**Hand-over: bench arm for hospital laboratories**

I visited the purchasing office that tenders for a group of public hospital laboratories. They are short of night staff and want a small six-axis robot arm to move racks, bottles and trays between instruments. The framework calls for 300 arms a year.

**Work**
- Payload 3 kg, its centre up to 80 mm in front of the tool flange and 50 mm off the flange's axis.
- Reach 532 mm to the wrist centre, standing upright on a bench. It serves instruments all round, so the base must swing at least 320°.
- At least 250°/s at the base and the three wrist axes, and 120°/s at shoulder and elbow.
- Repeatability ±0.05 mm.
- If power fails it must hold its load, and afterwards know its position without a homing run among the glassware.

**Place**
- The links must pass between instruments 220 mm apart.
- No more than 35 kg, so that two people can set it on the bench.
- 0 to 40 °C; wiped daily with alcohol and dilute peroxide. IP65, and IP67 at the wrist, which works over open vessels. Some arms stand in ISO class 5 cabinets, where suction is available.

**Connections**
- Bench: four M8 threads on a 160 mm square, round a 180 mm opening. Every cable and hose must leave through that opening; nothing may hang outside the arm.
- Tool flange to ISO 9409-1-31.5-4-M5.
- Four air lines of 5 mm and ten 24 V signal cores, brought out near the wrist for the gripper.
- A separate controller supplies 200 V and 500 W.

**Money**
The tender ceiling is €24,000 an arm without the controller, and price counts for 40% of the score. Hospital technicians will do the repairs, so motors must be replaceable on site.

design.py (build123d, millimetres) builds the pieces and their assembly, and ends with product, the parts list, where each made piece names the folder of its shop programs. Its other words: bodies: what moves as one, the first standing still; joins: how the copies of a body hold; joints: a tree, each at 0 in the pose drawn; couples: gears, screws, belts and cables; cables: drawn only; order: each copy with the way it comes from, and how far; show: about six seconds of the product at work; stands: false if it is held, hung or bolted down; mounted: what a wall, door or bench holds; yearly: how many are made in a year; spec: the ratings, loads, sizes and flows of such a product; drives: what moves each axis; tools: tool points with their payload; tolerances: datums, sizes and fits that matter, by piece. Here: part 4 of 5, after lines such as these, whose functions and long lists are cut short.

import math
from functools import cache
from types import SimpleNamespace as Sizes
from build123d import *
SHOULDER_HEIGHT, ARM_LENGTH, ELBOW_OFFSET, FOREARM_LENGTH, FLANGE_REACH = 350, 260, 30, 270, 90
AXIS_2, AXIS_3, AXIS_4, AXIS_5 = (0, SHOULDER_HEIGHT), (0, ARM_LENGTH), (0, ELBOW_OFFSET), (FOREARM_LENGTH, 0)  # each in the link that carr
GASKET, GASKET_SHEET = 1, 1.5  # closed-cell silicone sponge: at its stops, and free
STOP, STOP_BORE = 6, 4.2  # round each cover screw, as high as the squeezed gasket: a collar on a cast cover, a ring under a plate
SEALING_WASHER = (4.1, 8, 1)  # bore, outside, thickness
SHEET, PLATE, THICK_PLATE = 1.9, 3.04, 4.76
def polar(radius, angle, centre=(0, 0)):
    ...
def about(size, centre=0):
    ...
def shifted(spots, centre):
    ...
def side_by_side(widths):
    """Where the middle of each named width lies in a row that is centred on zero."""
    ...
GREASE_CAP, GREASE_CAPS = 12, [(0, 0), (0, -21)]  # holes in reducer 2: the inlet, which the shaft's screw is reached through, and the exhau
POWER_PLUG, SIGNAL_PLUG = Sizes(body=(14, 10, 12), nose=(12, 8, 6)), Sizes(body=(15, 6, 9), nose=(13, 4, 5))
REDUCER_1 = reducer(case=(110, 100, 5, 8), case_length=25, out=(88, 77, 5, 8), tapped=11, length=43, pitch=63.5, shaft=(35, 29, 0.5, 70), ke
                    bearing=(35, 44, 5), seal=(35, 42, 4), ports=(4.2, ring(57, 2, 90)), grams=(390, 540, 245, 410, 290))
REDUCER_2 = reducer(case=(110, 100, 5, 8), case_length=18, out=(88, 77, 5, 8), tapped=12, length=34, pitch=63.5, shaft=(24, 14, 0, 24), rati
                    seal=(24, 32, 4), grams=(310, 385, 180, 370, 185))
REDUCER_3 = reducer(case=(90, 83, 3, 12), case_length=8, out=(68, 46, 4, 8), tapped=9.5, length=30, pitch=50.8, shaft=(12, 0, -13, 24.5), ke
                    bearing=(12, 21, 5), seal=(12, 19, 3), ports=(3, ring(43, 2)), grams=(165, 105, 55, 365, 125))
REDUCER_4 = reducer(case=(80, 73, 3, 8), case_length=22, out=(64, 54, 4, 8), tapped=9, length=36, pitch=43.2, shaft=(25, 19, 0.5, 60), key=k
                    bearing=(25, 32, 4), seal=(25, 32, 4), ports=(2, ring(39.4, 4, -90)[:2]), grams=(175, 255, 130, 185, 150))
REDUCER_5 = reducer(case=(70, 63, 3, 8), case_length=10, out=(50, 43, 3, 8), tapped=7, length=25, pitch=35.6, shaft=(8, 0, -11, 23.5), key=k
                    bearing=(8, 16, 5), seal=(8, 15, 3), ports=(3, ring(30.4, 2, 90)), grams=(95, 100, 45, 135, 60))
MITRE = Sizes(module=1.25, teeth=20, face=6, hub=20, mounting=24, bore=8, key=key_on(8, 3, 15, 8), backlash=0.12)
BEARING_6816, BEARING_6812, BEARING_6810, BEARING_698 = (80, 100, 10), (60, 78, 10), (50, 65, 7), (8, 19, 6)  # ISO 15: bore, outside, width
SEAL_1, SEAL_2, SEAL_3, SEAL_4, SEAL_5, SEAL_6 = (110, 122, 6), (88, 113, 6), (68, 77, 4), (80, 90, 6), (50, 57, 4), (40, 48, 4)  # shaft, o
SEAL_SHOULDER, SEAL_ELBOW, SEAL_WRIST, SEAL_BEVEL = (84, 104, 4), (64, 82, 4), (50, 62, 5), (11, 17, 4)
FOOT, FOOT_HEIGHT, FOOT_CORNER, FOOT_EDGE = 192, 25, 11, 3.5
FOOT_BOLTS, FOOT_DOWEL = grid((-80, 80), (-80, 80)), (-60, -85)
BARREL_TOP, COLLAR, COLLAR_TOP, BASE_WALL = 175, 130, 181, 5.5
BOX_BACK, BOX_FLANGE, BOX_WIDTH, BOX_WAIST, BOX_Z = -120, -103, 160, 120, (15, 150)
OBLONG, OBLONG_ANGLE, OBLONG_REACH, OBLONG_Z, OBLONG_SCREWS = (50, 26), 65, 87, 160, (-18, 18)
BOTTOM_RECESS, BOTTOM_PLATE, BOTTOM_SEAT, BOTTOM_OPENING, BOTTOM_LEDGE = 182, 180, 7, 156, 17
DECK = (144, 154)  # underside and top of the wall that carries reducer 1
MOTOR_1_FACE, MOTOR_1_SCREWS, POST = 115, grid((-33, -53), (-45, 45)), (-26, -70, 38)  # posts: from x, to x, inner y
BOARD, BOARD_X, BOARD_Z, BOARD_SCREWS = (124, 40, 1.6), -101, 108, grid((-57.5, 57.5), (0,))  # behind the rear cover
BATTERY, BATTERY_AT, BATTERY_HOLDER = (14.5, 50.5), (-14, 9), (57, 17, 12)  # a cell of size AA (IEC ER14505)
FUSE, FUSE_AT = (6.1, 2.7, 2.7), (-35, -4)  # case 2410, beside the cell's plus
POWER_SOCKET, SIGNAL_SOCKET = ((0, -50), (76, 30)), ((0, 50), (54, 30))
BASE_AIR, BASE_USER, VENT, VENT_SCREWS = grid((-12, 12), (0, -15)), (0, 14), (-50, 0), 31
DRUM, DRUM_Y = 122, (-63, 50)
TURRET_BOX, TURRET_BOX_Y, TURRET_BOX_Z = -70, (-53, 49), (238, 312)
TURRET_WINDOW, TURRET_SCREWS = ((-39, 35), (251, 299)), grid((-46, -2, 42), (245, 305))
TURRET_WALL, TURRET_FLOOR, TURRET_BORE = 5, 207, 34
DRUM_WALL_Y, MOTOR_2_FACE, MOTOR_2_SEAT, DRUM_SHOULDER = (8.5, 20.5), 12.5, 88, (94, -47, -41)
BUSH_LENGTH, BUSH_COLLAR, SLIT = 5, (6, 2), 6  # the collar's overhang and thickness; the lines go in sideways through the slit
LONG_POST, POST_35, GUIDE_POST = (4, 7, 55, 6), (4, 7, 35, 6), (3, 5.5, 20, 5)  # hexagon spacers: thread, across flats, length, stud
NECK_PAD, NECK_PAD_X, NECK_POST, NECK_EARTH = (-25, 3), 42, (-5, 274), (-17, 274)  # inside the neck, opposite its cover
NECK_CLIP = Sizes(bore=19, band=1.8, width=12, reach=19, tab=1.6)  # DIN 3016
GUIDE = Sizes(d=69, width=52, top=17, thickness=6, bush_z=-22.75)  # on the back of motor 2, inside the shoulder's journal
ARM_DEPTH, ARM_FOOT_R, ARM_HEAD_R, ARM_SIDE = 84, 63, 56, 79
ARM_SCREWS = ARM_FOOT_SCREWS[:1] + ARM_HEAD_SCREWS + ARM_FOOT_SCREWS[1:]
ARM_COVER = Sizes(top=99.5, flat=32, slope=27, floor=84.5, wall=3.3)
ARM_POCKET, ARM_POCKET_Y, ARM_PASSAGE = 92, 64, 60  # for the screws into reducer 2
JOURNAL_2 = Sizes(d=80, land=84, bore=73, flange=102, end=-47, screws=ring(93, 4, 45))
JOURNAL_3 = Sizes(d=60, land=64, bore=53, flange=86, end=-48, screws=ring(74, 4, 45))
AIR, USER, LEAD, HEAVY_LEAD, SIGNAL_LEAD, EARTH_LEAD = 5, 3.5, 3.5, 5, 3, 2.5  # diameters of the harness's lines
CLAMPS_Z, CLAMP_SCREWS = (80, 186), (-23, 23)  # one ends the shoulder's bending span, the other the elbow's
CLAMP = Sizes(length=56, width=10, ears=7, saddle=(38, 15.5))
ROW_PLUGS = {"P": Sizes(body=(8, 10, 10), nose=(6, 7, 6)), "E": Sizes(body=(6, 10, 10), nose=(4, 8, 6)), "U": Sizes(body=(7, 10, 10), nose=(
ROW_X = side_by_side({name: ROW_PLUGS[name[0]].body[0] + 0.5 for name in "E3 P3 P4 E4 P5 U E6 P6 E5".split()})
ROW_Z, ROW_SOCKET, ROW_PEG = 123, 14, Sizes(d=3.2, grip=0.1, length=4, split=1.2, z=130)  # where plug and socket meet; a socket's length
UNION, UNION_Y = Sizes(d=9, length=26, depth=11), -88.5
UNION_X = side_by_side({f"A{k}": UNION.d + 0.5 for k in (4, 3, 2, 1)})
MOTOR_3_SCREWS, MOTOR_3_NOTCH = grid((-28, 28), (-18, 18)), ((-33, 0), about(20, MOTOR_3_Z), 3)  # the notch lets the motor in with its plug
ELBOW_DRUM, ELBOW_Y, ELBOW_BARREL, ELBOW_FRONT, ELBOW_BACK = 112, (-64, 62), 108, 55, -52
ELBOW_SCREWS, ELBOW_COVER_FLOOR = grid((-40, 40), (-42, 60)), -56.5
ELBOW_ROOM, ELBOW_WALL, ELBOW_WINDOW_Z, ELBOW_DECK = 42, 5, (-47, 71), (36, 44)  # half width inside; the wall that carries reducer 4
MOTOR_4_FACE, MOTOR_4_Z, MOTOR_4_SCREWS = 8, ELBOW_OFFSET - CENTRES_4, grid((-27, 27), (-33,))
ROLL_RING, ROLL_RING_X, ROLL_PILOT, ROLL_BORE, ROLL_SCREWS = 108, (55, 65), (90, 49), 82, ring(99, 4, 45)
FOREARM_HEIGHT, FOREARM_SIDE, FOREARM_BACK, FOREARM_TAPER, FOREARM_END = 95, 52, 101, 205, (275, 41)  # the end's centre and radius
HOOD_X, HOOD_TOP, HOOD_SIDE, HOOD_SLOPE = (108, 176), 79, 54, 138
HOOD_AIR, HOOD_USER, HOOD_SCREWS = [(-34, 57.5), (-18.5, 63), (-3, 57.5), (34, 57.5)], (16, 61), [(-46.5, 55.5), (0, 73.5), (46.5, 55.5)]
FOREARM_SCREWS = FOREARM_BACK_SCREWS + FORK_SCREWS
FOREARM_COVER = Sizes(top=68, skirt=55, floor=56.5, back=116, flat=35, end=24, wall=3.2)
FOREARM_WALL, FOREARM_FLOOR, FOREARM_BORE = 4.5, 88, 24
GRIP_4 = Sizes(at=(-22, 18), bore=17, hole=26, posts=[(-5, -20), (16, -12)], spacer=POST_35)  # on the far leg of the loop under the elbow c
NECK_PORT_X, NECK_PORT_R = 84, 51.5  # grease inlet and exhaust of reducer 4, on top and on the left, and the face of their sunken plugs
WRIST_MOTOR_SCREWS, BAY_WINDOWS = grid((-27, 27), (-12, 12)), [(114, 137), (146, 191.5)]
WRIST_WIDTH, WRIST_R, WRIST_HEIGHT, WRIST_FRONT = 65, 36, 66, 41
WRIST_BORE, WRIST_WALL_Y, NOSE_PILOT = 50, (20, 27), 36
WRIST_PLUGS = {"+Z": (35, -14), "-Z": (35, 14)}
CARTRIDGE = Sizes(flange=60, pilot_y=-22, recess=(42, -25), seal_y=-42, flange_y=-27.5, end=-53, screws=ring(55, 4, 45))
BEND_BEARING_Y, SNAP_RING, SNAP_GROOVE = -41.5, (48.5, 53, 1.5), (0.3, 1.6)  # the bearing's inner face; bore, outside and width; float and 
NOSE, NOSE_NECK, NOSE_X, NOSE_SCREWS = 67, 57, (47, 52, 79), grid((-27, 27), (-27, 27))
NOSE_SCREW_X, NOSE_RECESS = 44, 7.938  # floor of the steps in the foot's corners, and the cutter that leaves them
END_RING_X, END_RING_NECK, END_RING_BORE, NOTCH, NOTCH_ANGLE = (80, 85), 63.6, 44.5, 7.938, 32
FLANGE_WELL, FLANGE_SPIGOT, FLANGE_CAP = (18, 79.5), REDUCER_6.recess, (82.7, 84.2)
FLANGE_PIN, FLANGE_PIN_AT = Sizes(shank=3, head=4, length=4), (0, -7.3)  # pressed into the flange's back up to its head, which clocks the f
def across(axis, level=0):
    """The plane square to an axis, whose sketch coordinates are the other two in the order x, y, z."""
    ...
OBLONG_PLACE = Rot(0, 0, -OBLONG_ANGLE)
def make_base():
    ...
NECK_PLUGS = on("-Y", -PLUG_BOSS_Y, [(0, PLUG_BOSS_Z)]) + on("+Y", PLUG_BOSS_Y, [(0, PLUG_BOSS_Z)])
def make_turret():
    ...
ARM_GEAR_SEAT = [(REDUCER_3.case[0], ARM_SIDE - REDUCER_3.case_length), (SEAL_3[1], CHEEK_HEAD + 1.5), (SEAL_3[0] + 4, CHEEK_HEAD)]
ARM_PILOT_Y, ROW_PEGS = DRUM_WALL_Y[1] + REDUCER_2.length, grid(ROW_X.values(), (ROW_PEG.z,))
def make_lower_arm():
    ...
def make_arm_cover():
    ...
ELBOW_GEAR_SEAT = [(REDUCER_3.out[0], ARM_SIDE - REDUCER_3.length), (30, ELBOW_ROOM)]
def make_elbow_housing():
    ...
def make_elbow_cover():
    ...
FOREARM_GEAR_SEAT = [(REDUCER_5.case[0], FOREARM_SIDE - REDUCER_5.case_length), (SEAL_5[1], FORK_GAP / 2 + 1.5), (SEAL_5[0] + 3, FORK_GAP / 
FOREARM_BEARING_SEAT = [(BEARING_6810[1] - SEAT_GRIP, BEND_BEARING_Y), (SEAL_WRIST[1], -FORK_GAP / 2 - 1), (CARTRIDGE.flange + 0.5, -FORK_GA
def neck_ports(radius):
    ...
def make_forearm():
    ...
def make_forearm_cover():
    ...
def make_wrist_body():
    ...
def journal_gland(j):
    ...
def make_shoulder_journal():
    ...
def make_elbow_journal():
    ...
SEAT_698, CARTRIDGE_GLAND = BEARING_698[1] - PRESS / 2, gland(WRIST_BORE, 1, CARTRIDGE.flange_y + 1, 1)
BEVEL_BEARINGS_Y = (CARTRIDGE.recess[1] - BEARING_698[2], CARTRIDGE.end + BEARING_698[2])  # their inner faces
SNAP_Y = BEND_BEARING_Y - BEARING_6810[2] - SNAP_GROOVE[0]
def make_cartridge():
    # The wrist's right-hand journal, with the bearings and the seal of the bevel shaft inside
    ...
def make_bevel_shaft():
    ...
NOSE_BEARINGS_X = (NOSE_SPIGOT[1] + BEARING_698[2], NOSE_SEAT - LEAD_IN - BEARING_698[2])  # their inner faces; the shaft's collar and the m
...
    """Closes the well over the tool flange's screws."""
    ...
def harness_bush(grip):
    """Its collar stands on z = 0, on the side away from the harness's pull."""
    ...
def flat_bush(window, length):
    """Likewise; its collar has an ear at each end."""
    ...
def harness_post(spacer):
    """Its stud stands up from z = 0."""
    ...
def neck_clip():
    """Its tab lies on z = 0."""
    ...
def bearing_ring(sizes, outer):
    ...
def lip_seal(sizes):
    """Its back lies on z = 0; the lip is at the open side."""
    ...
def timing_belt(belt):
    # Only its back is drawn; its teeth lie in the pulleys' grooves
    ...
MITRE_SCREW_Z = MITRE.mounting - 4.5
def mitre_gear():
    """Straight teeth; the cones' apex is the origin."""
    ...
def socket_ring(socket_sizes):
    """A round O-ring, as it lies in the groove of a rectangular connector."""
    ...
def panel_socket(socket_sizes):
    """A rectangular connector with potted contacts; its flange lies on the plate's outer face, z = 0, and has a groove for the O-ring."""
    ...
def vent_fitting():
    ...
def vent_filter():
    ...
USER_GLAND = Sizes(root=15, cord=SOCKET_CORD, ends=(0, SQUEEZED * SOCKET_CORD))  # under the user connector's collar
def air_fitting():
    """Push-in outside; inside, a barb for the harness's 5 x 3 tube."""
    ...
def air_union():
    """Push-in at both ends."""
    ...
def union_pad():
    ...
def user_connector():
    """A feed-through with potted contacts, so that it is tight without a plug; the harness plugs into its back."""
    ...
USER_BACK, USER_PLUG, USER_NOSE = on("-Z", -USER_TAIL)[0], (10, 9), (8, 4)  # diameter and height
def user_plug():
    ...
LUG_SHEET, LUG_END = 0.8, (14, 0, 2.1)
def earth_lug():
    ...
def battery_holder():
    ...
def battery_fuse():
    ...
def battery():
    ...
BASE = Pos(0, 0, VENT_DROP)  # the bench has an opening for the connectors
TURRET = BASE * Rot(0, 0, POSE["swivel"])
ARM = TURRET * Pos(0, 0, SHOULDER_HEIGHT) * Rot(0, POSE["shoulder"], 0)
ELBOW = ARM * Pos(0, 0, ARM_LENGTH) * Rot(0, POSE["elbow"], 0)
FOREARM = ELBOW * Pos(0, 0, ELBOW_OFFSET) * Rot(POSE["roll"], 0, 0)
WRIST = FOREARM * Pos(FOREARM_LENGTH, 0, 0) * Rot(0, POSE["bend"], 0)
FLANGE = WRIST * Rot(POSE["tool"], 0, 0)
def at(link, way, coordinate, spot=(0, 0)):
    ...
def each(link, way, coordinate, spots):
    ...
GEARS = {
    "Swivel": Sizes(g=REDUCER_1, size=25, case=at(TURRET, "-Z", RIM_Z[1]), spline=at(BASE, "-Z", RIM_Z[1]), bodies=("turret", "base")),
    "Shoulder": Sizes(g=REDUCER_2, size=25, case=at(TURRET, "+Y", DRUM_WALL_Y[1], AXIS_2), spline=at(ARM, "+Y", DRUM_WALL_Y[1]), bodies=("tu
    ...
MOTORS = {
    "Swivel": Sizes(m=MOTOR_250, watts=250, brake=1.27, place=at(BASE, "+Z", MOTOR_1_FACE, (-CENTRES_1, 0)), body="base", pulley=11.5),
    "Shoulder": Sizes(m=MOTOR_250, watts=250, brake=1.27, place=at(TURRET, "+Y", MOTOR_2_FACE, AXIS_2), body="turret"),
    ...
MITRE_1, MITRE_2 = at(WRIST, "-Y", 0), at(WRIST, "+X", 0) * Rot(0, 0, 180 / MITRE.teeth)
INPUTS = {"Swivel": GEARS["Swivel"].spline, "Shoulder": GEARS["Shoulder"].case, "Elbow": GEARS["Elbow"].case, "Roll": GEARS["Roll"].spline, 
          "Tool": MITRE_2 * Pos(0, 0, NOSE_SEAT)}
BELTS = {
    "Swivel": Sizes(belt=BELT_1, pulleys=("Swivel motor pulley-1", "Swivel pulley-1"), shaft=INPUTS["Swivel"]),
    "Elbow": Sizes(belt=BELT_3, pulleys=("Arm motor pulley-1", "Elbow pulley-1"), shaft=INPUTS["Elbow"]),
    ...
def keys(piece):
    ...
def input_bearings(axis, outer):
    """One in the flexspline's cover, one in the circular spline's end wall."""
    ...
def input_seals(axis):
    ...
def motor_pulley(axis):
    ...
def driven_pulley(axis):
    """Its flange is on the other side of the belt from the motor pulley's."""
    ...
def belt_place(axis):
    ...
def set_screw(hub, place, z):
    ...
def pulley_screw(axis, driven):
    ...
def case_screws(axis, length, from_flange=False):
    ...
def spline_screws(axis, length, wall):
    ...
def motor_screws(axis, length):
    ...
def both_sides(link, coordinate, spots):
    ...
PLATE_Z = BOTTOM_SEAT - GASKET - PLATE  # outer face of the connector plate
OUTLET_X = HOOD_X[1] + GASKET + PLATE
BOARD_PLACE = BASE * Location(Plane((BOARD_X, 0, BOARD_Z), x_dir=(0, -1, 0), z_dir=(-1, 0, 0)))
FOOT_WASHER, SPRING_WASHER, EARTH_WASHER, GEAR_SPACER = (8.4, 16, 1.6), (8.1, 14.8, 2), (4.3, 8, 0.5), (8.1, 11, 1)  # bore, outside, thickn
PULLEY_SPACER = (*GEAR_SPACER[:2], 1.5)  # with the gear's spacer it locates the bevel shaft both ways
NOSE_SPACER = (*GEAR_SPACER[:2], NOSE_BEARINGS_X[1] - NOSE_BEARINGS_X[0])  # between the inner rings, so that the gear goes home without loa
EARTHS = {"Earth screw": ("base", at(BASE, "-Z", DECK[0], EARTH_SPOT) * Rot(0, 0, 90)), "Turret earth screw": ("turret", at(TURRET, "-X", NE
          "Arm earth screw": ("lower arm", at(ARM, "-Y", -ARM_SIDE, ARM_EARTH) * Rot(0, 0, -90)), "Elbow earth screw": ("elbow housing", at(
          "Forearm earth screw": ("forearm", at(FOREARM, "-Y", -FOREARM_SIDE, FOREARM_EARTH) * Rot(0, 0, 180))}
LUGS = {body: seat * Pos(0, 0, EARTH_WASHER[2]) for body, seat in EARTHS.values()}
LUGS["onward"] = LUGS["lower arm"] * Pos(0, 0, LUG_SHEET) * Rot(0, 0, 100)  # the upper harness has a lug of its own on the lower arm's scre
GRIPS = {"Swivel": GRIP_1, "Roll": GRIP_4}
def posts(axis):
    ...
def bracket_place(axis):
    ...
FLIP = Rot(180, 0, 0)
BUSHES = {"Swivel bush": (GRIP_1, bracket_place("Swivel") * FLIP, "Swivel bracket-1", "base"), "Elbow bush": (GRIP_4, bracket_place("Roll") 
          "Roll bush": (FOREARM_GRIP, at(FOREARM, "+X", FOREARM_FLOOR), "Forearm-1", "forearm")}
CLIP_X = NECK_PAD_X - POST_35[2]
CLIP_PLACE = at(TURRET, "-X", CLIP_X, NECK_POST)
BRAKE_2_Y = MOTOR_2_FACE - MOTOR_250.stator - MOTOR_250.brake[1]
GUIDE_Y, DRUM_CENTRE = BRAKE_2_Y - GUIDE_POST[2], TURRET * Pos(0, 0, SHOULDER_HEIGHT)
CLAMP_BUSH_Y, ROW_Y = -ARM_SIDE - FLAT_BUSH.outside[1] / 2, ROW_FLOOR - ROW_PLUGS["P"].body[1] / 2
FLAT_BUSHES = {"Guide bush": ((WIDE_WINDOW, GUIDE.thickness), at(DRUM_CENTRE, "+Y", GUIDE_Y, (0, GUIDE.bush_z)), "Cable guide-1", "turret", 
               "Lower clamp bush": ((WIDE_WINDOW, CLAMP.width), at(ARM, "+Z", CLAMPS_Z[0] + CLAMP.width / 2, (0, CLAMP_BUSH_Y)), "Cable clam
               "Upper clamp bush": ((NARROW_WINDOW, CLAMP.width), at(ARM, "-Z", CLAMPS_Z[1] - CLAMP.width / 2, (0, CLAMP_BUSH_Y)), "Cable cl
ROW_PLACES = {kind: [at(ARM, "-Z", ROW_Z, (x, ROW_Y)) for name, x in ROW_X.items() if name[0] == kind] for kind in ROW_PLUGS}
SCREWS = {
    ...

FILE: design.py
    "Roll grease plug": ("ISO4026 M5x5", "forearm", [FOREARM * place for place in neck_ports(NECK_PORT_R)]),
    **{f"{axis} grease plug": ("ISO4026 M3x5", GEARS[axis].bodies[0], each(GEARS[axis].case, "-Z", 0, GEARS[axis].g.ports[1])) for axis in ("Elbow", "Bend")},  # flush, under the belts
    "Board screw": ("ISO4762 M3x8", "base", each(BOARD_PLACE, "+Z", BOARD[2], BOARD_SCREWS)),
    "Turret cover screw": ("ISO4017 M4x12", "turret", each(TURRET, "-X", TURRET_BOX - GASKET - PLATE, TURRET_SCREWS)),
    "Neck plug": ("ISO4017 M5x8", "turret", [TURRET * place for place in NECK_PLUGS]),
    "Arm cover screw": ("ISO4017 M4x16", "lower arm", both_sides(ARM, ARM_COVER.floor + SEALING_WASHER[2], ARM_SCREWS)),
    "Journal screw": ("ISO4762 M4x10", "lower arm", each(ARM, "-Y", -ARM_SIDE, JOURNAL_2.screws + shifted(JOURNAL_3.screws, AXIS_3))),
    "Elbow cover screw": ("ISO4017 M4x12", "elbow housing", each(ELBOW, "-X", ELBOW_COVER_FLOOR - SEALING_WASHER[2], ELBOW_SCREWS)),
    "Roll ring screw": ("ISO4762 M3x12", "elbow housing", each(ELBOW, "+X", ROLL_SCREW_X, shifted(ROLL_SCREWS, AXIS_4))),
    "Forearm cover screw": ("ISO4017 M4x12", "forearm", both_sides(FOREARM, FOREARM_COVER.floor + SEALING_WASHER[2], FOREARM_SCREWS)),
    "Outlet plate screw": ("ISO4017 M4x10", "forearm", each(FOREARM, "+X", OUTLET_X, HOOD_SCREWS)),
    "Cartridge screw": ("ISO4762 M2.5x10", "wrist", each(WRIST, "-Y", -WRIST_WIDTH / 2, CARTRIDGE.screws)),
    "Nose screw": ("ISO4762 M4x10", "wrist", each(WRIST, "+X", NOSE_SCREW_X, NOSE_SCREWS)),
    "Grease plug": ("ISO4017 M5x6", "wrist", [at(WRIST, way, int(way[0] + "1") * WRIST_HEIGHT / 2, spot) for way, spot in WRIST_PLUGS.items()]),
    "Swivel case screw": case_screws("Swivel", 35),
    "Swivel spline screw": spline_screws("Swivel", 20, DECK[1] - DECK[0]),
    "Shoulder case screw": case_screws("Shoulder", 30),
    "Shoulder spline screw": spline_screws("Shoulder", 20, ARM_POCKET_Y - ARM_PILOT_Y),
    "Elbow case screw": case_screws("Elbow", 14, True),
    "Elbow spline screw": spline_screws("Elbow", 16, ELBOW_GEAR_SEAT[0][1] - ELBOW_ROOM),
    "Roll case screw": case_screws("Roll", 30),
    "Roll spline screw": spline_screws("Roll", 16, ELBOW_DECK[1] - ELBOW_DECK[0]),
    "Bend case screw": case_screws("Bend", 16, True),
    "Bend spline screw": spline_screws("Bend", 12, WRIST_WALL_Y[1] - WRIST_WALL_Y[0]),
    "Tool case screw": case_screws("Tool", 16),
    "Tool spline screw": spline_screws("Tool", 10, FLANGE_WELL[1] - FLANGE_SEAT + FLANGE_SPIGOT[1]),
    **{f"{axis} motor screw": motor_screws(axis, length) for axis, length in zip(MOTORS, (10, 12, 10, 10, 10, 10))},
    "Swivel plate screw": ("ISO4762 M4x12", "base", each(BASE, "-Z", MOTOR_1_FACE, MOTOR_1_SCREWS)),
    "Elbow plate screw": ("ISO4762 M4x12", "lower arm", each(MOTORS["Elbow"].place, "+Z", THICK_PLATE, MOTOR_3_SCREWS)),
    "Roll plate screw": ("ISO4762 M4x12", "elbow housing", each(ELBOW, "-X", MOTOR_4_FACE, MOTOR_4_SCREWS)),
    **{f"{axis} plate screw": ("ISO4762 M3x10", "forearm", each(MOTORS[axis].place, "+Z", THICK_PLATE, WRIST_MOTOR_SCREWS)) for axis in ("Bend", "Tool")},
    **{f"{axis} bracket screw": ("ISO4762 M4x10", MOTORS[axis].body, [bracket_place(axis) * Pos(*spot) * FLIP for spot in GRIPS[axis].posts]) for axis in GRIPS},
    **{f"{axis} motor set screw": pulley_screw(axis, 0) for axis in BELTS},
    **{f"{axis} pulley set screw": pulley_screw(axis, 1) for axis in BELTS},
    "Wave generator screw": ("ISO4762 M5x16", "shoulder motor", [at(INPUTS["Shoulder"], "+Z", REDUCER_2.shaft[3])]),
    "Driving mitre set screw": set_screw("Driving mitre", MITRE_1, MITRE_SCREW_Z),
    "Driven mitre set screw": set_screw("Driven mitre", MITRE_2, MITRE_SCREW_Z),
}
# The screws that have a sealing washer, and those of the plates with a stop ring, each with how far under its head this lies.
WASHERS = {"Sealing washer": {name: SEALING_WASHER[2] for name in ("Oblong plate screw", "Arm cover screw", "Elbow cover screw", "Forearm cover screw")},
           "Stop ring": {"Oblong plate screw": SEALING_WASHER[2] + SHEET + GASKET,
                         **{name: PLATE + GASKET for name in ("Connector plate screw", "Rear cover screw", "Turret cover screw", "Outlet plate screw")}}}


def washer_places(piece):
    """Each with the name of its screw."""
    return [(name, place * Pos(0, 0, -depth)) for name, depth in WASHERS[piece].items() for place in SCREWS[name][2]]


def screw_piece(name):
    """Thread lock holds each screw against the arm's shaking, and seals those whose holes go through a wall. The mounting bolts and earth screws have lock washers instead."""
    return name if name in ("Mounting bolt", *EARTHS) else f"{name}, thread lock"


def screws(name):
    return [place * screw(SCREWS[name][0]) for place in SCREWS[name][2]]

# Name: sizes, the place of its back, the copy that holds it, and that copy's body. The place's z points to its open side, which faces the grease. Each is pressed down to a shoulder.
SEALS = {
    "Swivel seal": (SEAL_1, at(BASE, "-Z", COLLAR_TOP), "Base-1", "base"),
    "Shoulder reducer seal": (SEAL_2, at(TURRET, "-Y", DRUM_Y[1], AXIS_2), "Turret-1", "turret"),
    "Shoulder journal seal": (SEAL_SHOULDER, at(TURRET, "+Y", DRUM_Y[0], AXIS_2), "Turret-1", "turret"),
    "Elbow reducer seal": (SEAL_3, at(ARM, "+Y", ARM_GEAR_SEAT[1][1], AXIS_3), "Lower arm-1", "lower arm"),
    "Elbow journal seal": (SEAL_ELBOW, at(ELBOW, "+Y", ELBOW_Y[0]), "Elbow housing-1", "elbow housing"),
    "Roll seal": (SEAL_4, at(ELBOW, "-X", ROLL_RING_X[1], AXIS_4), "Roll ring-1", "elbow housing"),
    "Bend reducer seal": (SEAL_5, at(FOREARM, "+Y", FOREARM_GEAR_SEAT[1][1], AXIS_5), "Forearm-1", "forearm"),
    "Bend journal seal": (SEAL_WRIST, at(FOREARM, "-Y", FOREARM_BEARING_SEAT[1][1], AXIS_5), "Forearm-1", "forearm"),
    "Bevel shaft seal": (SEAL_BEVEL, at(WRIST, "+Y", CARTRIDGE.seal_y - SEAL_BEVEL[2]), "Cartridge-1", "wrist"),
    "Tool seal": (SEAL_6, at(WRIST, "-X", END_RING_X[1]), "End ring-1", "wrist"),
}
# Name: sizes, number, place, then the copy and body that hold the outer ring and those that hold the inner ring.
BEARINGS = {
    "Shoulder bearing": (BEARING_6816, "6816", at(TURRET, "-Y", DRUM_SHOULDER[1], AXIS_2), ("Turret-1", "turret"), ("Shoulder journal-1", "lower arm")),
    "Elbow bearing": (BEARING_6812, "6812", at(ELBOW, "-Y", JOURNAL_3.end), ("Elbow housing-1", "elbow housing"), ("Elbow journal-1", "lower arm")),
    "Bend bearing": (BEARING_6810, "6810", at(FOREARM, "-Y", BEND_BEARING_Y, AXIS_5), ("Forearm-1", "forearm"), ("Cartridge-1", "wrist")),
    "Gear end bearing": (BEARING_698, "698", at(WRIST, "+Y", BEVEL_BEARINGS_Y[0]), ("Cartridge-1", "wrist"), ("Bevel shaft-1", "bevel shaft")),
    "Pulley end bearing": (BEARING_698, "698", at(WRIST, "-Y", BEVEL_BEARINGS_Y[1]), ("Cartridge-1", "wrist"), ("Bevel shaft-1", "bevel shaft")),
    "Nose bearing": (BEARING_698, "698", at(WRIST, "-X", NOSE_BEARINGS_X[0]), ("Nose-1", "wrist"), ("Tool wave generator-1", "tool input")),
    "Cam end bearing": (BEARING_698, "698", at(WRIST, "+X", NOSE_BEARINGS_X[1]), ("Nose-1", "wrist"), ("Tool wave generator-1", "tool input")),
}

PANEL_SOCKETS = {"Power connector": POWER_SOCKET, "Encoder connector": SIGNAL_SOCKET}
USER_SOCKETS = [at(BASE, "-Z", PLATE_Z, BASE_USER), at(FOREARM, "+X", OUTLET_X, HOOD_USER)]
# Name: its groove, the place whose z is the groove's axis, and the body
O_RINGS = {
    "Swivel O-ring": (case_gland(REDUCER_1), GEARS["Swivel"].case, "turret"),
    "Shoulder O-ring": (face_gland(REDUCER_2), GEARS["Shoulder"].spline, "lower arm"),
    "Elbow O-ring": (spline_gland(REDUCER_3), GEARS["Elbow"].spline, "elbow housing"),
    "Roll O-ring": (case_gland(REDUCER_4), GEARS["Roll"].case, "forearm"),
    "Bend O-ring": (spline_gland(REDUCER_5), GEARS["Bend"].spline, "wrist"),
    "Shoulder journal O-ring": (journal_gland(JOURNAL_2), at(ARM, "+Y", 0), "lower arm"),
    "Elbow journal O-ring": (journal_gland(JOURNAL_3), at(ARM, "+Y", 0, AXIS_3), "lower arm"),
    "Roll ring O-ring": (ROLL_GLAND, at(ELBOW, "+X", 0, AXIS_4), "elbow housing"),
    "Cartridge O-ring": (CARTRIDGE_GLAND, at(WRIST, "+Y", 0), "wrist"),
    "Nose O-ring": (NOSE_GLAND, at(WRIST, "+X", 0), "wrist"),
    "End ring O-ring": (Sizes(root=END_RING_NECK, cord=1.2, ends=(NOSE_X[2], END_RING_X[0])), at(WRIST, "+X", 0), "wrist"),
    "Base socket O-ring": (USER_GLAND, USER_SOCKETS[0], "base"),
    "Outlet socket O-ring": (USER_GLAND, USER_SOCKETS[1], "forearm"),
}


def o_ring(name):
    g, place, _ = O_RINGS[name]
    return place * Pos(0, 0, sum(g.ends) / 2) * Torus((g.root + g.cord) / 2, g.cord / 2)


def seal(name):
    return SEALS[name][1] * lip_seal(SEALS[name][0])


def bearing(name, outer):
    return BEARINGS[name][2] * bearing_ring(BEARINGS[name][0], outer)


def belt(axis):
    return belt_place(axis) * timing_belt(BELTS[axis].belt)


def bush(name):
    return BUSHES[name][1] * harness_bush(BUSHES[name][0]) if name in BUSHES else FLAT_BUSHES[name][1] * flat_bush(*FLAT_BUSHES[name][0])


def in_plug_row(half, kind):
    return [place * half(ROW_PLUGS[kind]) for place in ROW_PLACES[kind]]


PLUGS = {axis: [motor.place * place for place in plug_places(motor.m)] for axis, motor in MOTORS.items()}
FITTINGS = each(BASE, "-Z", PLATE_Z, BASE_AIR) + each(FOREARM, "+X", OUTLET_X, HOOD_AIR)


def upright(link, axis, coordinate):
    """Stands a flat piece in a plane square to an axis; it grows toward +x or -y."""
    return link * Location(across(axis, coordinate))


NIP = Pos(0, 0, (GASKET - GASKET_SHEET) / 2)  # a gasket is drawn free, half of its squeeze into each face


if __name__ == "__main__":
    arm_cover, arm_gasket, forearm_cover, forearm_gasket = make_arm_cover(), make_arm_gasket(), make_forearm_cover(), make_forearm_gasket()
    assembly = Compound(children=[
        BASE * make_base(),  # Base-1
        BASE * Pos(0, 0, PLATE_Z) * make_connector_plate(),  # Connector plate-1
        BASE * Pos(0, 0, BOTTOM_SEAT - GASKET) * NIP * make_connector_gasket(),  # Connector gasket-1
        at(BASE, "-Z", PLATE_Z, POWER_SOCKET[0]) * panel_socket(POWER_SOCKET),  # Power connector-1
        at(BASE, "-Z", PLATE_Z, SIGNAL_SOCKET[0]) * panel_socket(SIGNAL_SOCKET),  # Encoder connector-1
        at(BASE, "-Z", PLATE_Z, POWER_SOCKET[0]) * socket_ring(POWER_SOCKET),  # Power connector O-ring-1
        at(BASE, "-Z", PLATE_Z, SIGNAL_SOCKET[0]) * socket_ring(SIGNAL_SOCKET),  # Encoder connector O-ring-1
        at(BASE, "-Z", PLATE_Z, VENT) * vent_fitting(),  # Vent fitting-1
        at(BASE, "-Z", PLATE_Z, VENT) * vent_filter(),  # Vent filter-1
        *[place * air_fitting() for place in FITTINGS],  # Air fitting
        *[place * user_connector() for place in USER_SOCKETS],  # User connector
        *[place * USER_BACK * user_plug() for place in USER_SOCKETS],  # User plug
        upright(BASE, "X", BOX_BACK - GASKET) * NIP * make_rear_gasket(),  # Rear gasket-1
        upright(BASE, "X", BOX_BACK - GASKET - PLATE) * make_rear_cover(),  # Rear cover-1
        upright(BASE * OBLONG_PLACE, "X", OBLONG_REACH) * NIP * make_oblong_gasket(),  # Oblong gasket-1
        upright(BASE * OBLONG_PLACE, "X", OBLONG_REACH + GASKET) * make_oblong_plate(),  # Oblong plate-1
        BOARD_PLACE * make_battery_board(),  # Battery board-1
        BOARD_PLACE * Pos(*BATTERY_AT, BOARD[2]) * battery_holder(),  # Battery holder-1
        BOARD_PLACE * Pos(*FUSE_AT, BOARD[2]) * battery_fuse(),  # Battery fuse-1
        BOARD_PLACE * Pos(*BATTERY_AT, BOARD[2]) * battery(),  # Encoder battery-1
        *[BASE * Pos(*spot, FOOT_HEIGHT) * washer(*FOOT_WASHER) for spot in FOOT_BOLTS],  # Mounting washer
        *[BASE * Pos(*spot, FOOT_HEIGHT + FOOT_WASHER[2]) * washer(*SPRING_WASHER) for spot in FOOT_BOLTS],  # Lock washer
        TURRET * make_turret(),  # Turret-1
        upright(TURRET, "X", TURRET_BOX - GASKET) * NIP * make_turret_gasket(),  # Turret gasket-1
        upright(TURRET, "X", TURRET_BOX - GASKET - PLATE) * make_turret_cover(),  # Turret cover-1
        GEARS["Swivel"].case * make_swivel_sleeve(),  # Swivel sleeve-1
        ARM * make_lower_arm(),  # Lower arm-1
        *[ARM * Rot(0, 0, turn) * arm_cover for turn in (0, 180)],  # Arm cover
        *[upright(ARM, "Y", y) * NIP * arm_gasket for y in (ARM_SIDE + GASKET, -ARM_SIDE)],  # Arm gasket
        ARM * make_shoulder_journal(),  # Shoulder journal-1
        ARM * Pos(0, 0, ARM_LENGTH) * make_elbow_journal(),  # Elbow journal-1
        ELBOW * make_elbow_housing(),  # Elbow housing-1
        ELBOW * make_elbow_cover(),  # Elbow cover-1
        upright(ELBOW, "X", ELBOW_BACK - GASKET) * NIP * make_elbow_gasket(),  # Elbow gasket-1
        ELBOW * Pos(0, 0, ELBOW_OFFSET) * make_roll_ring(),  # Roll ring-1
        GEARS["Roll"].case * make_roll_sleeve(),  # Roll sleeve-1
        FOREARM * make_forearm(),  # Forearm-1
        *[FOREARM * Rot(turn, 0, 0) * forearm_cover for turn in (0, 180)],  # Forearm cover
        *[upright(FOREARM, "Y", y) * NIP * forearm_gasket for y in (FOREARM_SIDE + GASKET, -FOREARM_SIDE)],  # Forearm gasket
        upright(FOREARM, "X", HOOD_X[1]) * NIP * make_outlet_gasket(),  # Outlet gasket-1
        upright(FOREARM, "X", HOOD_X[1] + GASKET) * make_outlet_plate(),  # Outlet plate-1
        WRIST * make_wrist_body(),  # Wrist body-1
        WRIST * make_cartridge(),  # Cartridge-1
        at(WRIST, "-Y", SNAP_Y - 0.05) * snap_ring(),  # Bend snap ring-1
        WRIST * make_bevel_shaft(),  # Bevel shaft-1
        *[place * mitre_gear() for place in (MITRE_1, MITRE_2)],  # Mitre gear
        *[place * Pos(0, 0, MITRE.mounting) * washer(*GEAR_SPACER) for place in (MITRE_1, MITRE_2)],  # Bevel shim
        at(WRIST, "-Y", CARTRIDGE.end) * washer(*PULLEY_SPACER),  # Pulley spacer-1
        at(WRIST, "+X", NOSE_BEARINGS_X[0]) * washer(*NOSE_SPACER),  # Nose spacer-1
        WRIST * make_nose(),  # Nose-1
        WRIST * Rot(NOTCH_ANGLE, 0, 0) * make_end_ring(),  # End ring-1
        FLANGE * make_tool_flange(),  # Tool flange-1
        FLANGE * flange_cap(),  # Flange cap-1
        at(FLANGE, "-X", FLANGE_SEAT - FLANGE_SPIGOT[1], FLANGE_PIN_AT) * diamond_pin(FLANGE_PIN),  # Flange dowel-1
        MOTORS["Swivel"].place * motor_stator(MOTORS["Swivel"].m),  # Swivel motor stator-1
        MOTORS["Swivel"].place * motor_rotor(MOTORS["Swivel"].m),  # Swivel motor rotor-1
        MOTORS["Swivel"].place * motor_brake(MOTORS["Swivel"].m),  # Swivel brake-1
        MOTORS["Swivel"].place * motor_encoder(MOTORS["Swivel"].m),  # Swivel encoder-1
        GEARS["Swivel"].case * flexspline(GEARS["Swivel"].g),  # Swivel flexspline-1
        GEARS["Swivel"].case * roller_outer_ring(GEARS["Swivel"].g),  # Swivel output bearing outer ring-1
        GEARS["Swivel"].spline * roller_inner_ring(GEARS["Swivel"].g),  # Swivel output bearing inner ring-1
        GEARS["Swivel"].spline * circular_spline(GEARS["Swivel"].g),  # Swivel circular spline-1
        INPUTS["Swivel"] * wave_generator(GEARS["Swivel"].g),  # Swivel wave generator-1
        *input_bearings("Swivel", True),  # Swivel input bearing outer ring
        *input_bearings("Swivel", False),  # Swivel input bearing inner ring
        *input_seals("Swivel"),  # Swivel input seal
        belt("Swivel"),  # Swivel belt-1
        MOTORS["Shoulder"].place * motor_stator(MOTORS["Shoulder"].m),  # Shoulder motor stator-1
        MOTORS["Shoulder"].place * motor_rotor(MOTORS["Shoulder"].m),  # Shoulder motor rotor-1
        MOTORS["Shoulder"].place * motor_brake(MOTORS["Shoulder"].m),  # Shoulder brake-1
        MOTORS["Shoulder"].place * motor_encoder(MOTORS["Shoulder"].m),  # Shoulder encoder-1
        GEARS["Shoulder"].case * flexspline(GEARS["Shoulder"].g),  # Shoulder flexspline-1
        GEARS["Shoulder"].case * roller_outer_ring(GEARS["Shoulder"].g),  # Shoulder output bearing outer ring-1
        GEARS["Shoulder"].spline * roller_inner_ring(GEARS["Shoulder"].g),  # Shoulder output bearing inner ring-1
        GEARS["Shoulder"].spline * circular_spline(GEARS["Shoulder"].g),  # Shoulder circular spline-1
        INPUTS["Shoulder"] * wave_generator(GEARS["Shoulder"].g),  # Shoulder wave generator-1
        *input_seals("Shoulder"),  # Shoulder input seal
        MOTORS["Elbow"].place * motor_stator(MOTORS["Elbow"].m),  # Elbow motor stator-1
        MOTORS["Elbow"].place * motor_rotor(MOTORS["Elbow"].m),  # Elbow motor rotor-1
        MOTORS["Elbow"].place * motor_brake(MOTORS["Elbow"].m),  # Elbow brake-1
        MOTORS["Elbow"].place * motor_encoder(MOTORS["Elbow"].m),  # Elbow encoder-1
        GEARS["Elbow"].case * flexspline(GEARS["Elbow"].g),  # Elbow flexspline-1
        GEARS["Elbow"].case * roller_outer_ring(GEARS["Elbow"].g),  # Elbow output bearing outer ring-1
        GEARS["Elbow"].spline * roller_inner_ring(GEARS["Elbow"].g),  # Elbow output bearing inner ring-1
        GEARS["Elbow"].spline * circular_spline(GEARS["Elbow"].g),  # Elbow circular spline-1
        INPUTS["Elbow"] * wave_generator(GEARS["Elbow"].g),  # Elbow wave generator-1
        *input_bearings("Elbow", True),  # Elbow input bearing outer ring
        *input_bearings("Elbow", False),  # Elbow input bearing inner ring
        *input_seals("Elbow"),  # Elbow input seal
        belt("Elbow"),  # Elbow belt-1
        MOTORS["Roll"].place * motor_stator(MOTORS["Roll"].m),  # Roll motor stator-1
        MOTORS["Roll"].place * motor_rotor(MOTORS["Roll"].m),  # Roll motor rotor-1
        MOTORS["Roll"].place * motor_brake(MOTORS["Roll"].m),  # Roll brake-1
        MOTORS["Roll"].place * motor_encoder(MOTORS["Roll"].m),  # Roll encoder-1
        GEARS["Roll"].case * flexspline(GEARS["Roll"].g),  # Roll flexspline-1
        GEARS["Roll"].case * roller_outer_ring(GEARS["Roll"].g),  # Roll output bearing outer ring-1
        GEARS["Roll"].spline * roller_inner_ring(GEARS["Roll"].g),  # Roll output bearing inner ring-1
        GEARS["Roll"].spline * circular_spline(GEARS["Roll"].g),  # Roll circular spline-1
        INPUTS["Roll"] * wave_generator(GEARS["Roll"].g),  # Roll wave generator-1
        *input_bearings("Roll", True),  # Roll input bearing outer ring
        *input_bearings("Roll", False),  # Roll input bearing inner ring
        *input_seals("Roll"),  # Roll input seal
        belt("Roll"),  # Roll belt-1
        MOTORS["Bend"].place * motor_stator(MOTORS["Bend"].m),  # Bend motor stator-1
        MOTORS["Bend"].place * motor_rotor(MOTORS["Bend"].m),  # Bend motor rotor-1
        MOTORS["Bend"].place * motor_brake(MOTORS["Bend"].m),  # Bend brake-1
        MOTORS["Bend"].place * motor_encoder(MOTORS["Bend"].m),  # Bend encoder-1
        GEARS["Bend"].case * flexspline(GEARS["Bend"].g),  # Bend flexspline-1
        GEARS["Bend"].case * roller_outer_ring(GEARS["Bend"].g),  # Bend output bearing outer ring-1
        GEARS["Bend"].spline * roller_inner_ring(GEARS["Bend"].g),  # Bend output bearing inner ring-1
        GEARS["Bend"].spline * circular_spline(GEARS["Bend"].g),  # Bend circular spline-1
        INPUTS["Bend"] * wave_generator(GEARS["Bend"].g),  # Bend wave generator-1
        *input_bearings("Bend", True),  # Bend input bearing outer ring
        *input_bearings("Bend", False),  # Bend input bearing inner ring
        *input_seals("Bend"),  # Bend input seal
        belt("Bend"),  # Bend belt-1
        MOTORS["Tool"].place * motor_stator(MOTORS["Tool"].m),  # Tool motor stator-1
        MOTORS["Tool"].place * motor_rotor(MOTORS["Tool"].m),  # Tool motor rotor-1
        MOTORS["Tool"].place * motor_brake(MOTORS["Tool"].m),  # Tool brake-1
        MOTORS["Tool"].place * motor_encoder(MOTORS["Tool"].m),  # Tool encoder-1
        GEARS["Tool"].case * flexspline(GEARS["Tool"].g),  # Tool flexspline-1
        GEARS["Tool"].case * roller_outer_ring(GEARS["Tool"].g),  # Tool output bearing outer ring-1
        GEARS["Tool"].spline * roller_inner_ring(GEARS["Tool"].g),  # Tool output bearing inner ring-1
        GEARS["Tool"].spline * circular_spline(GEARS["Tool"].g),  # Tool circular spline-1
        INPUTS["Tool"] * wave_generator(GEARS["Tool"].g),  # Tool wave generator-1
        belt("Tool"),  # Tool belt-1
        *[power * motor_plug(POWER_PLUG) for power, _ in PLUGS.values()],  # Motor plug
        *[signal * motor_plug(SIGNAL_PLUG) for _, signal in PLUGS.values()],  # Encoder plug
        *keys("Large motor key"),  # Large motor key
        *keys("Motor key"),  # Motor key
        *keys("Hollow shaft key"),  # Hollow shaft key
        keys("Elbow key")[0],  # Elbow key-1
        *keys("Wrist key"),  # Wrist key
        *keys("Mitre key"),  # Mitre key
        MOTORS["Swivel"].place * make_swivel_motor_plate(),  # Swivel motor plate-1
        MOTORS["Elbow"].place * make_elbow_motor_plate(),  # Elbow motor plate-1
        MOTORS["Roll"].place * Rot(0, 0, 180) * make_roll_motor_plate(),  # Roll motor plate-1
        *[MOTORS[axis].place * make_wrist_motor_plate() for axis in ("Bend", "Tool")],  # Wrist motor plate
        motor_pulley("Swivel") * make_swivel_motor_pulley(),  # Swivel motor pulley-1
        motor_pulley("Elbow") * make_arm_motor_pulley(),  # Arm motor pulley-1
        motor_pulley("Roll") * make_roll_motor_pulley(),  # Roll motor pulley-1
        *[motor_pulley(axis) * make_wrist_motor_pulley() for axis in ("Bend", "Tool")],  # Wrist motor pulley
        driven_pulley("Swivel") * make_swivel_pulley(),  # Swivel pulley-1
        driven_pulley("Elbow") * make_elbow_pulley(),  # Elbow pulley-1
        driven_pulley("Roll") * make_roll_pulley(),  # Roll pulley-1
        *[driven_pulley(axis) * make_wrist_pulley() for axis in ("Bend", "Tool")],  # Wrist pulley
        *[at(ARM, "-Y", -ARM_SIDE, (0, z)) * make_cable_clamp() for z in CLAMPS_Z],  # Cable clamp
        *in_plug_row(row_socket, "P"),  # Power link socket
        *in_plug_row(motor_plug, "P"),  # Power link plug
        *in_plug_row(row_socket, "E"),  # Encoder link socket
        *in_plug_row(motor_plug, "E"),  # Encoder link plug
        *in_plug_row(row_socket, "U"),  # User link socket
        *in_plug_row(motor_plug, "U"),  # User link plug
        *[ARM * Pos(x, UNION_Y, ROW_Z) * air_union() for x in UNION_X.values()],  # Air union
        ARM * Pos(0, ARM_COVER.wall - ARM_COVER.top, ROW_Z) * union_pad(),  # Union pad-1
        *[place * harness_post(GUIDE_POST) for place in each(DRUM_CENTRE, "+Y", BRAKE_2_Y, GUIDE_SCREWS)],  # Guide post
        upright(DRUM_CENTRE, "Y", GUIDE_Y) * make_cable_guide(),  # Cable guide-1
        *[seat * washer(*EARTH_WASHER) for _, seat in EARTHS.values()],  # Earth washer
        *[place * earth_lug() for place in LUGS.values()],  # Earth lug
        *posts("Swivel"),  # Swivel post
        *[at(TURRET, "+X", NECK_PAD_X, NECK_POST) * harness_post(POST_35), *posts("Roll")],  # Harness post
        CLIP_PLACE * neck_clip(),  # Neck clip-1
        bracket_place("Swivel") * make_swivel_bracket(),  # Swivel bracket-1
        bracket_place("Roll") * make_roll_bracket(),  # Roll bracket-1
        bush("Swivel bush"),  # Swivel bush-1
        bush("Elbow bush"),  # Elbow bush-1
        bush("Roll bush"),  # Roll bush-1
        bush("Guide bush"),  # Guide bush-1
        bush("Lower clamp bush"),  # Lower clamp bush-1
        bush("Upper clamp bush"),  # Upper clamp bush-1
        *[GEARS["Shoulder"].spline * Pos(*spot) * grease_cap() for spot in GREASE_CAPS],  # Grease cap
        seal("Swivel seal"),  # Swivel seal-1
        seal("Shoulder reducer seal"),  # Shoulder reducer seal-1
        seal("Shoulder journal seal"),  # Shoulder journal seal-1
        seal("Elbow reducer seal"),  # Elbow reducer seal-1
        seal("Elbow journal seal"),  # Elbow journal seal-1
        seal("Roll seal"),  # Roll seal-1

        seal("Bend reducer seal"),  # Bend reducer seal-1
        seal("Bend journal seal"),  # Bend journal seal-1
        seal("Bevel shaft seal"),  # Bevel shaft seal-1
        seal("Tool seal"),  # Tool seal-1
        o_ring("Swivel O-ring"),  # Swivel O-ring-1
        o_ring("Shoulder O-ring"),  # Shoulder O-ring-1
        o_ring("Elbow O-ring"),  # Elbow O-ring-1
        o_ring("Roll O-ring"),  # Roll O-ring-1
        o_ring("Bend O-ring"),  # Bend O-ring-1
        o_ring("Shoulder journal O-ring"),  # Shoulder journal O-ring-1
        o_ring("Elbow journal O-ring"),  # Elbow journal O-ring-1
        o_ring("Roll ring O-ring"),  # Roll ring O-ring-1
        o_ring("Cartridge O-ring"),  # Cartridge O-ring-1
        o_ring("Nose O-ring"),  # Nose O-ring-1
        o_ring("End ring O-ring"),  # End ring O-ring-1
        o_ring("Base socket O-ring"),  # Base socket O-ring-1
        o_ring("Outlet socket O-ring"),  # Outlet socket O-ring-1
        bearing("Shoulder bearing", True),  # Shoulder bearing outer ring-1
        bearing("Shoulder bearing", False),  # Shoulder bearing inner ring-1
        bearing("Elbow bearing", True),  # Elbow bearing outer ring-1
        bearing("Elbow bearing", False),  # Elbow bearing inner ring-1
        bearing("Bend bearing", True),  # Bend bearing outer ring-1
        bearing("Bend bearing", False),  # Bend bearing inner ring-1
        bearing("Gear end bearing", True),  # Gear end bearing outer ring-1
        bearing("Gear end bearing", False),  # Gear end bearing inner ring-1
        bearing("Pulley end bearing", True),  # Pulley end bearing outer ring-1
        bearing("Pulley end bearing", False),  # Pulley end bearing inner ring-1
        bearing("Nose bearing", True),  # Nose bearing outer ring-1
        bearing("Nose bearing", False),  # Nose bearing inner ring-1
        bearing("Cam end bearing", True),  # Cam end bearing outer ring-1
        bearing("Cam end bearing", False),  # Cam end bearing inner ring-1
        *[place * washer(*SEALING_WASHER) for _, place in washer_places("Sealing washer")],  # Sealing washer
        *[place * washer(STOP_BORE, STOP, GASKET) for _, place in washer_places("Stop ring")],  # Stop ring
        *screws("Mounting bolt"),  # Mounting bolt
        *screws("Connector plate screw"),  # Connector plate screw, thread lock
        *screws("Connector screw"),  # Connector screw, thread lock
        *screws("Rear cover screw"),  # Rear cover screw, thread lock
        *screws("Oblong plate screw"),  # Oblong plate screw, thread lock
        *screws("Drain plug"),  # Drain plug, thread lock
        *screws("Earth screw"),  # Earth screw
        *screws("Turret earth screw"),  # Turret earth screw
        *screws("Arm earth screw"),  # Arm earth screw
        *screws("Elbow earth screw"),  # Elbow earth screw
        *screws("Forearm earth screw"),  # Forearm earth screw
        *screws("Clamp screw"),  # Clamp screw, thread lock
        *screws("Guide screw"),  # Guide screw, thread lock
        *screws("Neck clip screw"),  # Neck clip screw, thread lock
        *screws("Cheek plug"),  # Cheek plug, thread lock
        *screws("Roll grease plug"),  # Roll grease plug, thread lock
        *screws("Elbow grease plug"),  # Elbow grease plug, thread lock
        *screws("Bend grease plug"),  # Bend grease plug, thread lock
        *screws("Board screw"),  # Board screw, thread lock
        *screws("Turret cover screw"),  # Turret cover screw, thread lock
        *screws("Neck plug"),  # Neck plug, thread lock
        *screws("Arm cover screw"),  # Arm cover screw, thread lock
        *screws("Journal screw"),  # Journal screw, thread lock
        *screws("Elbow cover screw"),  # Elbow cover screw, thread lock
        *screws("Roll ring screw"),  # Roll ring screw, thread lock
        *screws("Forearm cover screw"),  # Forearm cover screw, thread lock
        *screws("Outlet plate screw"),  # Outlet plate screw, thread lock
        *screws("Cartridge screw"),  # Cartridge screw, thread lock
        *screws("Nose screw"),  # Nose screw, thread lock
        *screws("Grease plug"),  # Grease plug, thread lock
        *screws("Swivel case screw"),  # Swivel case screw, thread lock
        *screws("Swivel spline screw"),  # Swivel spline screw, thread lock
        *screws("Shoulder case screw"),  # Shoulder case screw, thread lock
        *screws("Shoulder spline screw"),  # Shoulder spline screw, thread lock
        *screws("Elbow case screw"),  # Elbow case screw, thread lock
        *screws("Elbow spline screw"),  # Elbow spline screw, thread lock
        *screws("Roll case screw"),  # Roll case screw, thread lock
        *screws("Roll spline screw"),  # Roll spline screw, thread lock
        *screws("Bend case screw"),  # Bend case screw, thread lock
        *screws("Bend spline screw"),  # Bend spline screw, thread lock
        *screws("Tool case screw"),  # Tool case screw, thread lock
        *screws("Tool spline screw"),  # Tool spline screw, thread lock
        *screws("Swivel motor screw"),  # Swivel motor screw, thread lock
        *screws("Shoulder motor screw"),  # Shoulder motor screw, thread lock
        *screws("Elbow motor screw"),  # Elbow motor screw, thread lock
        *screws("Roll motor screw"),  # Roll motor screw, thread lock
        *screws("Bend motor screw"),  # Bend motor screw, thread lock
        *screws("Tool motor screw"),  # Tool motor screw, thread lock
        *screws("Swivel plate screw"),  # Swivel plate screw, thread lock
        *screws("Elbow plate screw"),  # Elbow plate screw, thread lock
        *screws("Roll plate screw"),  # Roll plate screw, thread lock
        *screws("Bend plate screw"),  # Bend plate screw, thread lock
        *screws("Tool plate screw"),  # Tool plate screw, thread lock
        *screws("Swivel bracket screw"),  # Swivel bracket screw, thread lock
        *screws("Roll bracket screw"),  # Roll bracket screw, thread lock
        *screws("Swivel motor set screw"),  # Swivel motor set screw, thread lock
        *screws("Elbow motor set screw"),  # Elbow motor set screw, thread lock
        *screws("Roll motor set screw"),  # Roll motor set screw, thread lock
        *screws("Bend motor set screw"),  # Bend motor set screw, thread lock
        *screws("Tool motor set screw"),  # Tool motor set screw, thread lock
        *screws("Swivel pulley set screw"),  # Swivel pulley set screw, thread lock
        *screws("Elbow pulley set screw"),  # Elbow pulley set screw, thread lock
        *screws("Roll pulley set screw"),  # Roll pulley set screw, thread lock
        *screws("Bend pulley set screw"),  # Bend pulley set screw, thread lock
        *screws("Tool pulley set screw"),  # Tool pulley set screw, thread lock
        *screws("Wave generator screw"),  # Wave generator screw, thread lock
        *screws("Driving mitre set screw"),  # Driving mitre set screw, thread lock
        *screws("Driven mitre set screw"),  # Driven mitre set screw, thread lock
    ])


# ---------------------------------------------------------------- harness
# Each line is laid from its load back to the base. A station is a body, a point and a direction.
# There are two harnesses, which are pinned and tested on the bench: the lower from the base's connectors to motors 1 and 2 and the plug row, the upper from there to the forearm.
# The leads are loose ETFE cores of fine strand in an open PTFE braid, greased, with no jacket, so that they slide on each other as a joint turns.
# They are dry and taped in the grips, and every lead passes a grip before it meets a joint. Axis 1 twists 210 mm of them in a sleeve that they fill to 35%, axis 4 205 mm at 56%.
# They are cut longer than drawn: by 5 mm through axes 1 and 4, by 15 mm across the elbow and by 10 mm across the shoulder, where they bow inside the journals,
# and by 80 mm under the base's bush, so that the connector plate can be let down
def bends(corners, radius):
    """Points and directions along straight runs that are joined by bends."""
    points = [Vector(c) for c in corners]
    ways = [(b - a).normalized() for a, b in zip(points, points[1:])]
    stations = [(points[0], ways[0])]
    for corner, before, after in zip(points[1:], ways, ways[1:]):
        lead = radius * math.tan(math.radians(before.get_angle(after)) / 2)
        stations += [(corner - before * lead, before), (corner + after * lead, after)]
    stations.append((points[-1], ways[-1]))
    return [s for k, s in enumerate(stations) if k == 0 or (s[0] - stations[k - 1][0]).length > 2]


def beside(stations, offset):
    """The same stations for a line that keeps its place in the bundle."""
    offset, heading, moved = Vector(offset), stations[0][1], []
    for spot, direction in stations:
        if heading.cross(direction).length > 1e-6:
            offset = offset.rotate(Axis((0, 0, 0), heading.cross(direction)), heading.get_angle(direction))
        moved.append((spot + offset, heading := direction))
    return moved


def fixed(body, link, stations):
    return [(body, (link * Pos(spot)).position, (link * Pos(direction)).position - link.position) for spot, direction in stations]


def point_on(place, link, spot):
    """A point on a plug or lug, in a link's coordinates."""
    return (link.inverse() * place * Pos(spot)).position


UP, DOWN, FRONT, BACK, LEFT, RIGHT = (0, 0, 1), (0, 0, -1), (1, 0, 0), (-1, 0, 0), (0, 1, 0), (0, -1, 0)
POWER, SIGNAL = "orange rubber", "black rubber"
# Diameter and colour of the air tubes A, the user lead U, the earth lead G, and each motor's power lead P and encoder lead E.
LINES = {"U": (USER, "grey rubber"), "G": (EARTH_LEAD, "green rubber"), **{f"A{k}": (AIR, "blue plastic") for k in range(1, 5)},
         **{f"P{k}": (HEAVY_LEAD if k < 3 else LEAD, POWER) for k in range(1, 7)}, **{f"E{k}": (SIGNAL_LEAD, SIGNAL) for k in range(1, 7)}}


def in_ring(names, bundle, start):
    """Round the outside of a bundle of this diameter."""
    radii = {name: (bundle - LINES[name][0]) / 2 for name in names.split()}
    angles = {name: LINES[name][0] / radius for name, radius in radii.items()}
    return {name: polar(radii[name], start + 180 + 360 * place / sum(angles.values())) for name, place in side_by_side(angles).items()}


def in_row(names, height):
    """Across a flat bush; the height is counted from its middle, away from the lower arm."""
    return {name: (place, height) for name, place in side_by_side({name: LINES[name][0] for name in names.split()}).items()}


# Each line's place in the bundle: through axis 4, the elbow's grip, the upper clamp, the lower clamp and the guide, and axis 1.
IN_ROLL = in_ring("A4 A3 A2 A1 E5 P6 E6 P5", 15.5, -25) | {"U": (0, 0.6), "G": (0, -2.5)}
IN_ELBOW = in_ring("A4 A3 A2 A1 E5 P6 E4 P4 E6 P5", 17.5, -7) | {"U": (0, 1.5), "G": (1.5, -1.5), "G onward": (-1.5, -1.5)}
IN_UPPER = in_row("P4 E4 P5 U E6 P6 E5", -2.2) | in_row("G A4 A3 A2 A1", 1.5)
IN_LOWER = in_row("E3 P3 P4 E4 P5 U E6 P6", -2.2) | in_row("G A4 A3 A2 A1 E5", 1.5)
IN_SWIVEL = in_ring("P2 P6 P5 P4 P3 G A4 A3 A2 A1 E2", 19, -10) | in_ring("E6 U E4 E3 E5", 8.6, -20)
ELBOW_LOOP = bends([(17, *AXIS_4), (0, *AXIS_4), (-26, 19, 36), (-60.4, 19, 36), (-60.4, *GRIP_4.at), (-4, *GRIP_4.at), (-4, -56, 10)], 22.4)
LOOP_GRIP = len(ELBOW_LOOP) - 4  # the station at which the loop enters its grip


def round_loop(name):
    """From the forearm's neck through the sleeve and round the loop under the elbow cover."""
    return fixed("forearm", FOREARM, [((FOREARM_FLOOR + 1, *IN_ROLL[name]), BACK)]) + fixed("elbow housing", ELBOW, beside(ELBOW_LOOP, (0, *IN_ROLL[name]))[: LOOP_GRIP - 1])


def from_elbow_grip(name):
    return fixed("elbow housing", ELBOW, beside(ELBOW_LOOP, (0, *IN_ELBOW[name]))[LOOP_GRIP:])


def grip_entry(name):
    """Where a line that joins the bundle in the elbow housing meets it."""
    return beside(ELBOW_LOOP, (0, *IN_ELBOW[name]))[LOOP_GRIP][0]


def on_arm(place, z, lift=0):
    return fixed("lower arm", ARM, [((place[0], CLAMP_BUSH_Y - place[1] - lift, z), DOWN)])


def through_clamp(place, z):
    reach = CLAMP.width / 2 + BUSH_COLLAR[1]
    return on_arm(place, z + reach) + on_arm(place, z - reach)


def at_row(name, side):
    """Where a line leaves its socket (side 1), its plug (side -1) or its union."""
    if name in UNION_X:
        return fixed("lower arm", ARM, [((UNION_X[name], UNION_Y, ROW_Z + side * reach), DOWN) for reach in (UNION.length / 2, UNION.length / 2 - UNION.depth)[::side]])
    return fixed("lower arm", ARM, [((ROW_X[name], ROW_Y, ROW_Z + (ROW_SOCKET if side > 0 else -ROW_PLUGS[name[0]].body[2])), DOWN)])


def across_elbow(name, place):
    """From the elbow's grip out through its journal, and through the upper clamp."""
    return from_elbow_grip(name) + on_arm(place, ARM_LENGTH - 38, 1) + through_clamp(place, CLAMPS_Z[1])


def to_socket(name):
    """The upper harness ends at the plug row; its leads sink into the bay just before it."""
    sink = on_arm((ROW_X[name], IN_UPPER[name][1]), ROW_Z + ROW_SOCKET + 14) if name in ROW_X else []
    return across_elbow(name, IN_UPPER[name]) + sink + at_row(name, 1)


def across_shoulder(name):
    """Through the lower clamp, into the shoulder's journal, through the guide, and down past motor 2."""
    lane, height = IN_LOWER[name]
    z, bend = GUIDE.bush_z - height, 17.5 - height
    turn = bends([(lane, GUIDE_Y - GUIDE.thickness, z), (lane, GUIDE_Y + bend, z), (lane, GUIDE_Y + bend, z - bend)], bend)
    return through_clamp(IN_LOWER[name], CLAMPS_Z[0]) + on_arm(IN_LOWER[name], 36, 1) + fixed("turret", DRUM_CENTRE, turn)


def across_swivel(name, socket, height):
    """Through the clip in the neck, the sleeve and the base's bush, to the back of a socket."""
    (x, y), bush_z, bend = IN_SWIVEL[name], MOTOR_1_FACE - LONG_POST[2] - BUSH_LENGTH, 3 * LINES[name][0]
    clip = [((CLIP_X - NECK_CLIP.bore / 2 - NECK_CLIP.band + x, NECK_POST[0] - NECK_CLIP.reach + y, z), DOWN) for z in about(NECK_CLIP.width, NECK_POST[1])[::-1]]
    down = [((x, y, bush_z), DOWN), ((*socket, height), DOWN)]
    if math.dist((x, y), socket) > 2 * bend:
        down = bends([(x, y, bush_z), (x, y, bush_z - bend), (*socket, height + bend), (*socket, height)], bend)
    return fixed("turret", TURRET, [*clip, ((x, y, TURRET_FLOOR), DOWN)]) + fixed("base", BASE, down)


def pole(name):
    """Where a motor's lead enters its connector."""
    x, y = (POWER_SOCKET if name[0] == "P" else SIGNAL_SOCKET)[0]
    return (x + 7 * (int(name[1]) - 3.5), y)


def cable(d, finish, stations):
    """Listed from the base outward."""
    return {"d": d, "finish": finish, "through": [[body, [round(c, 2) for c in spot], [round(-c, 4) for c in direction]] for body, spot, direction in stations[::-1]]}


def both_harnesses(name, upper, *end):
    """A line that is broken at the plug row: its upper half, and the lower one down to a socket in the base."""
    return [cable(*LINES[name], upper), cable(*LINES[name], at_row(name, -1) + across_shoulder(name) + across_swivel(name, *end))]


def plug_side(axis, name, link, way):
    """Where a lead leaves its plug sideways: by the narrow side, or along motor 3."""
    encoder = name[0] == "E"
    width, thickness, height = (SIGNAL_PLUG if encoder else POWER_PLUG).body
    return point_on(PLUGS[axis][encoder], link, (0, 0, 0.6 * height)) + Vector(way) * (thickness if axis == "Elbow" else width) / 2


def lug_run(body, link, corners):
    """From a link's earth lug, round these corners."""
    start, ahead = (point_on(LUGS[body], link, Vector(LUG_END) + (length, 0, 0)) for length in (0, 11))
    return fixed(body, link, bends([start, ahead, *corners], 9))
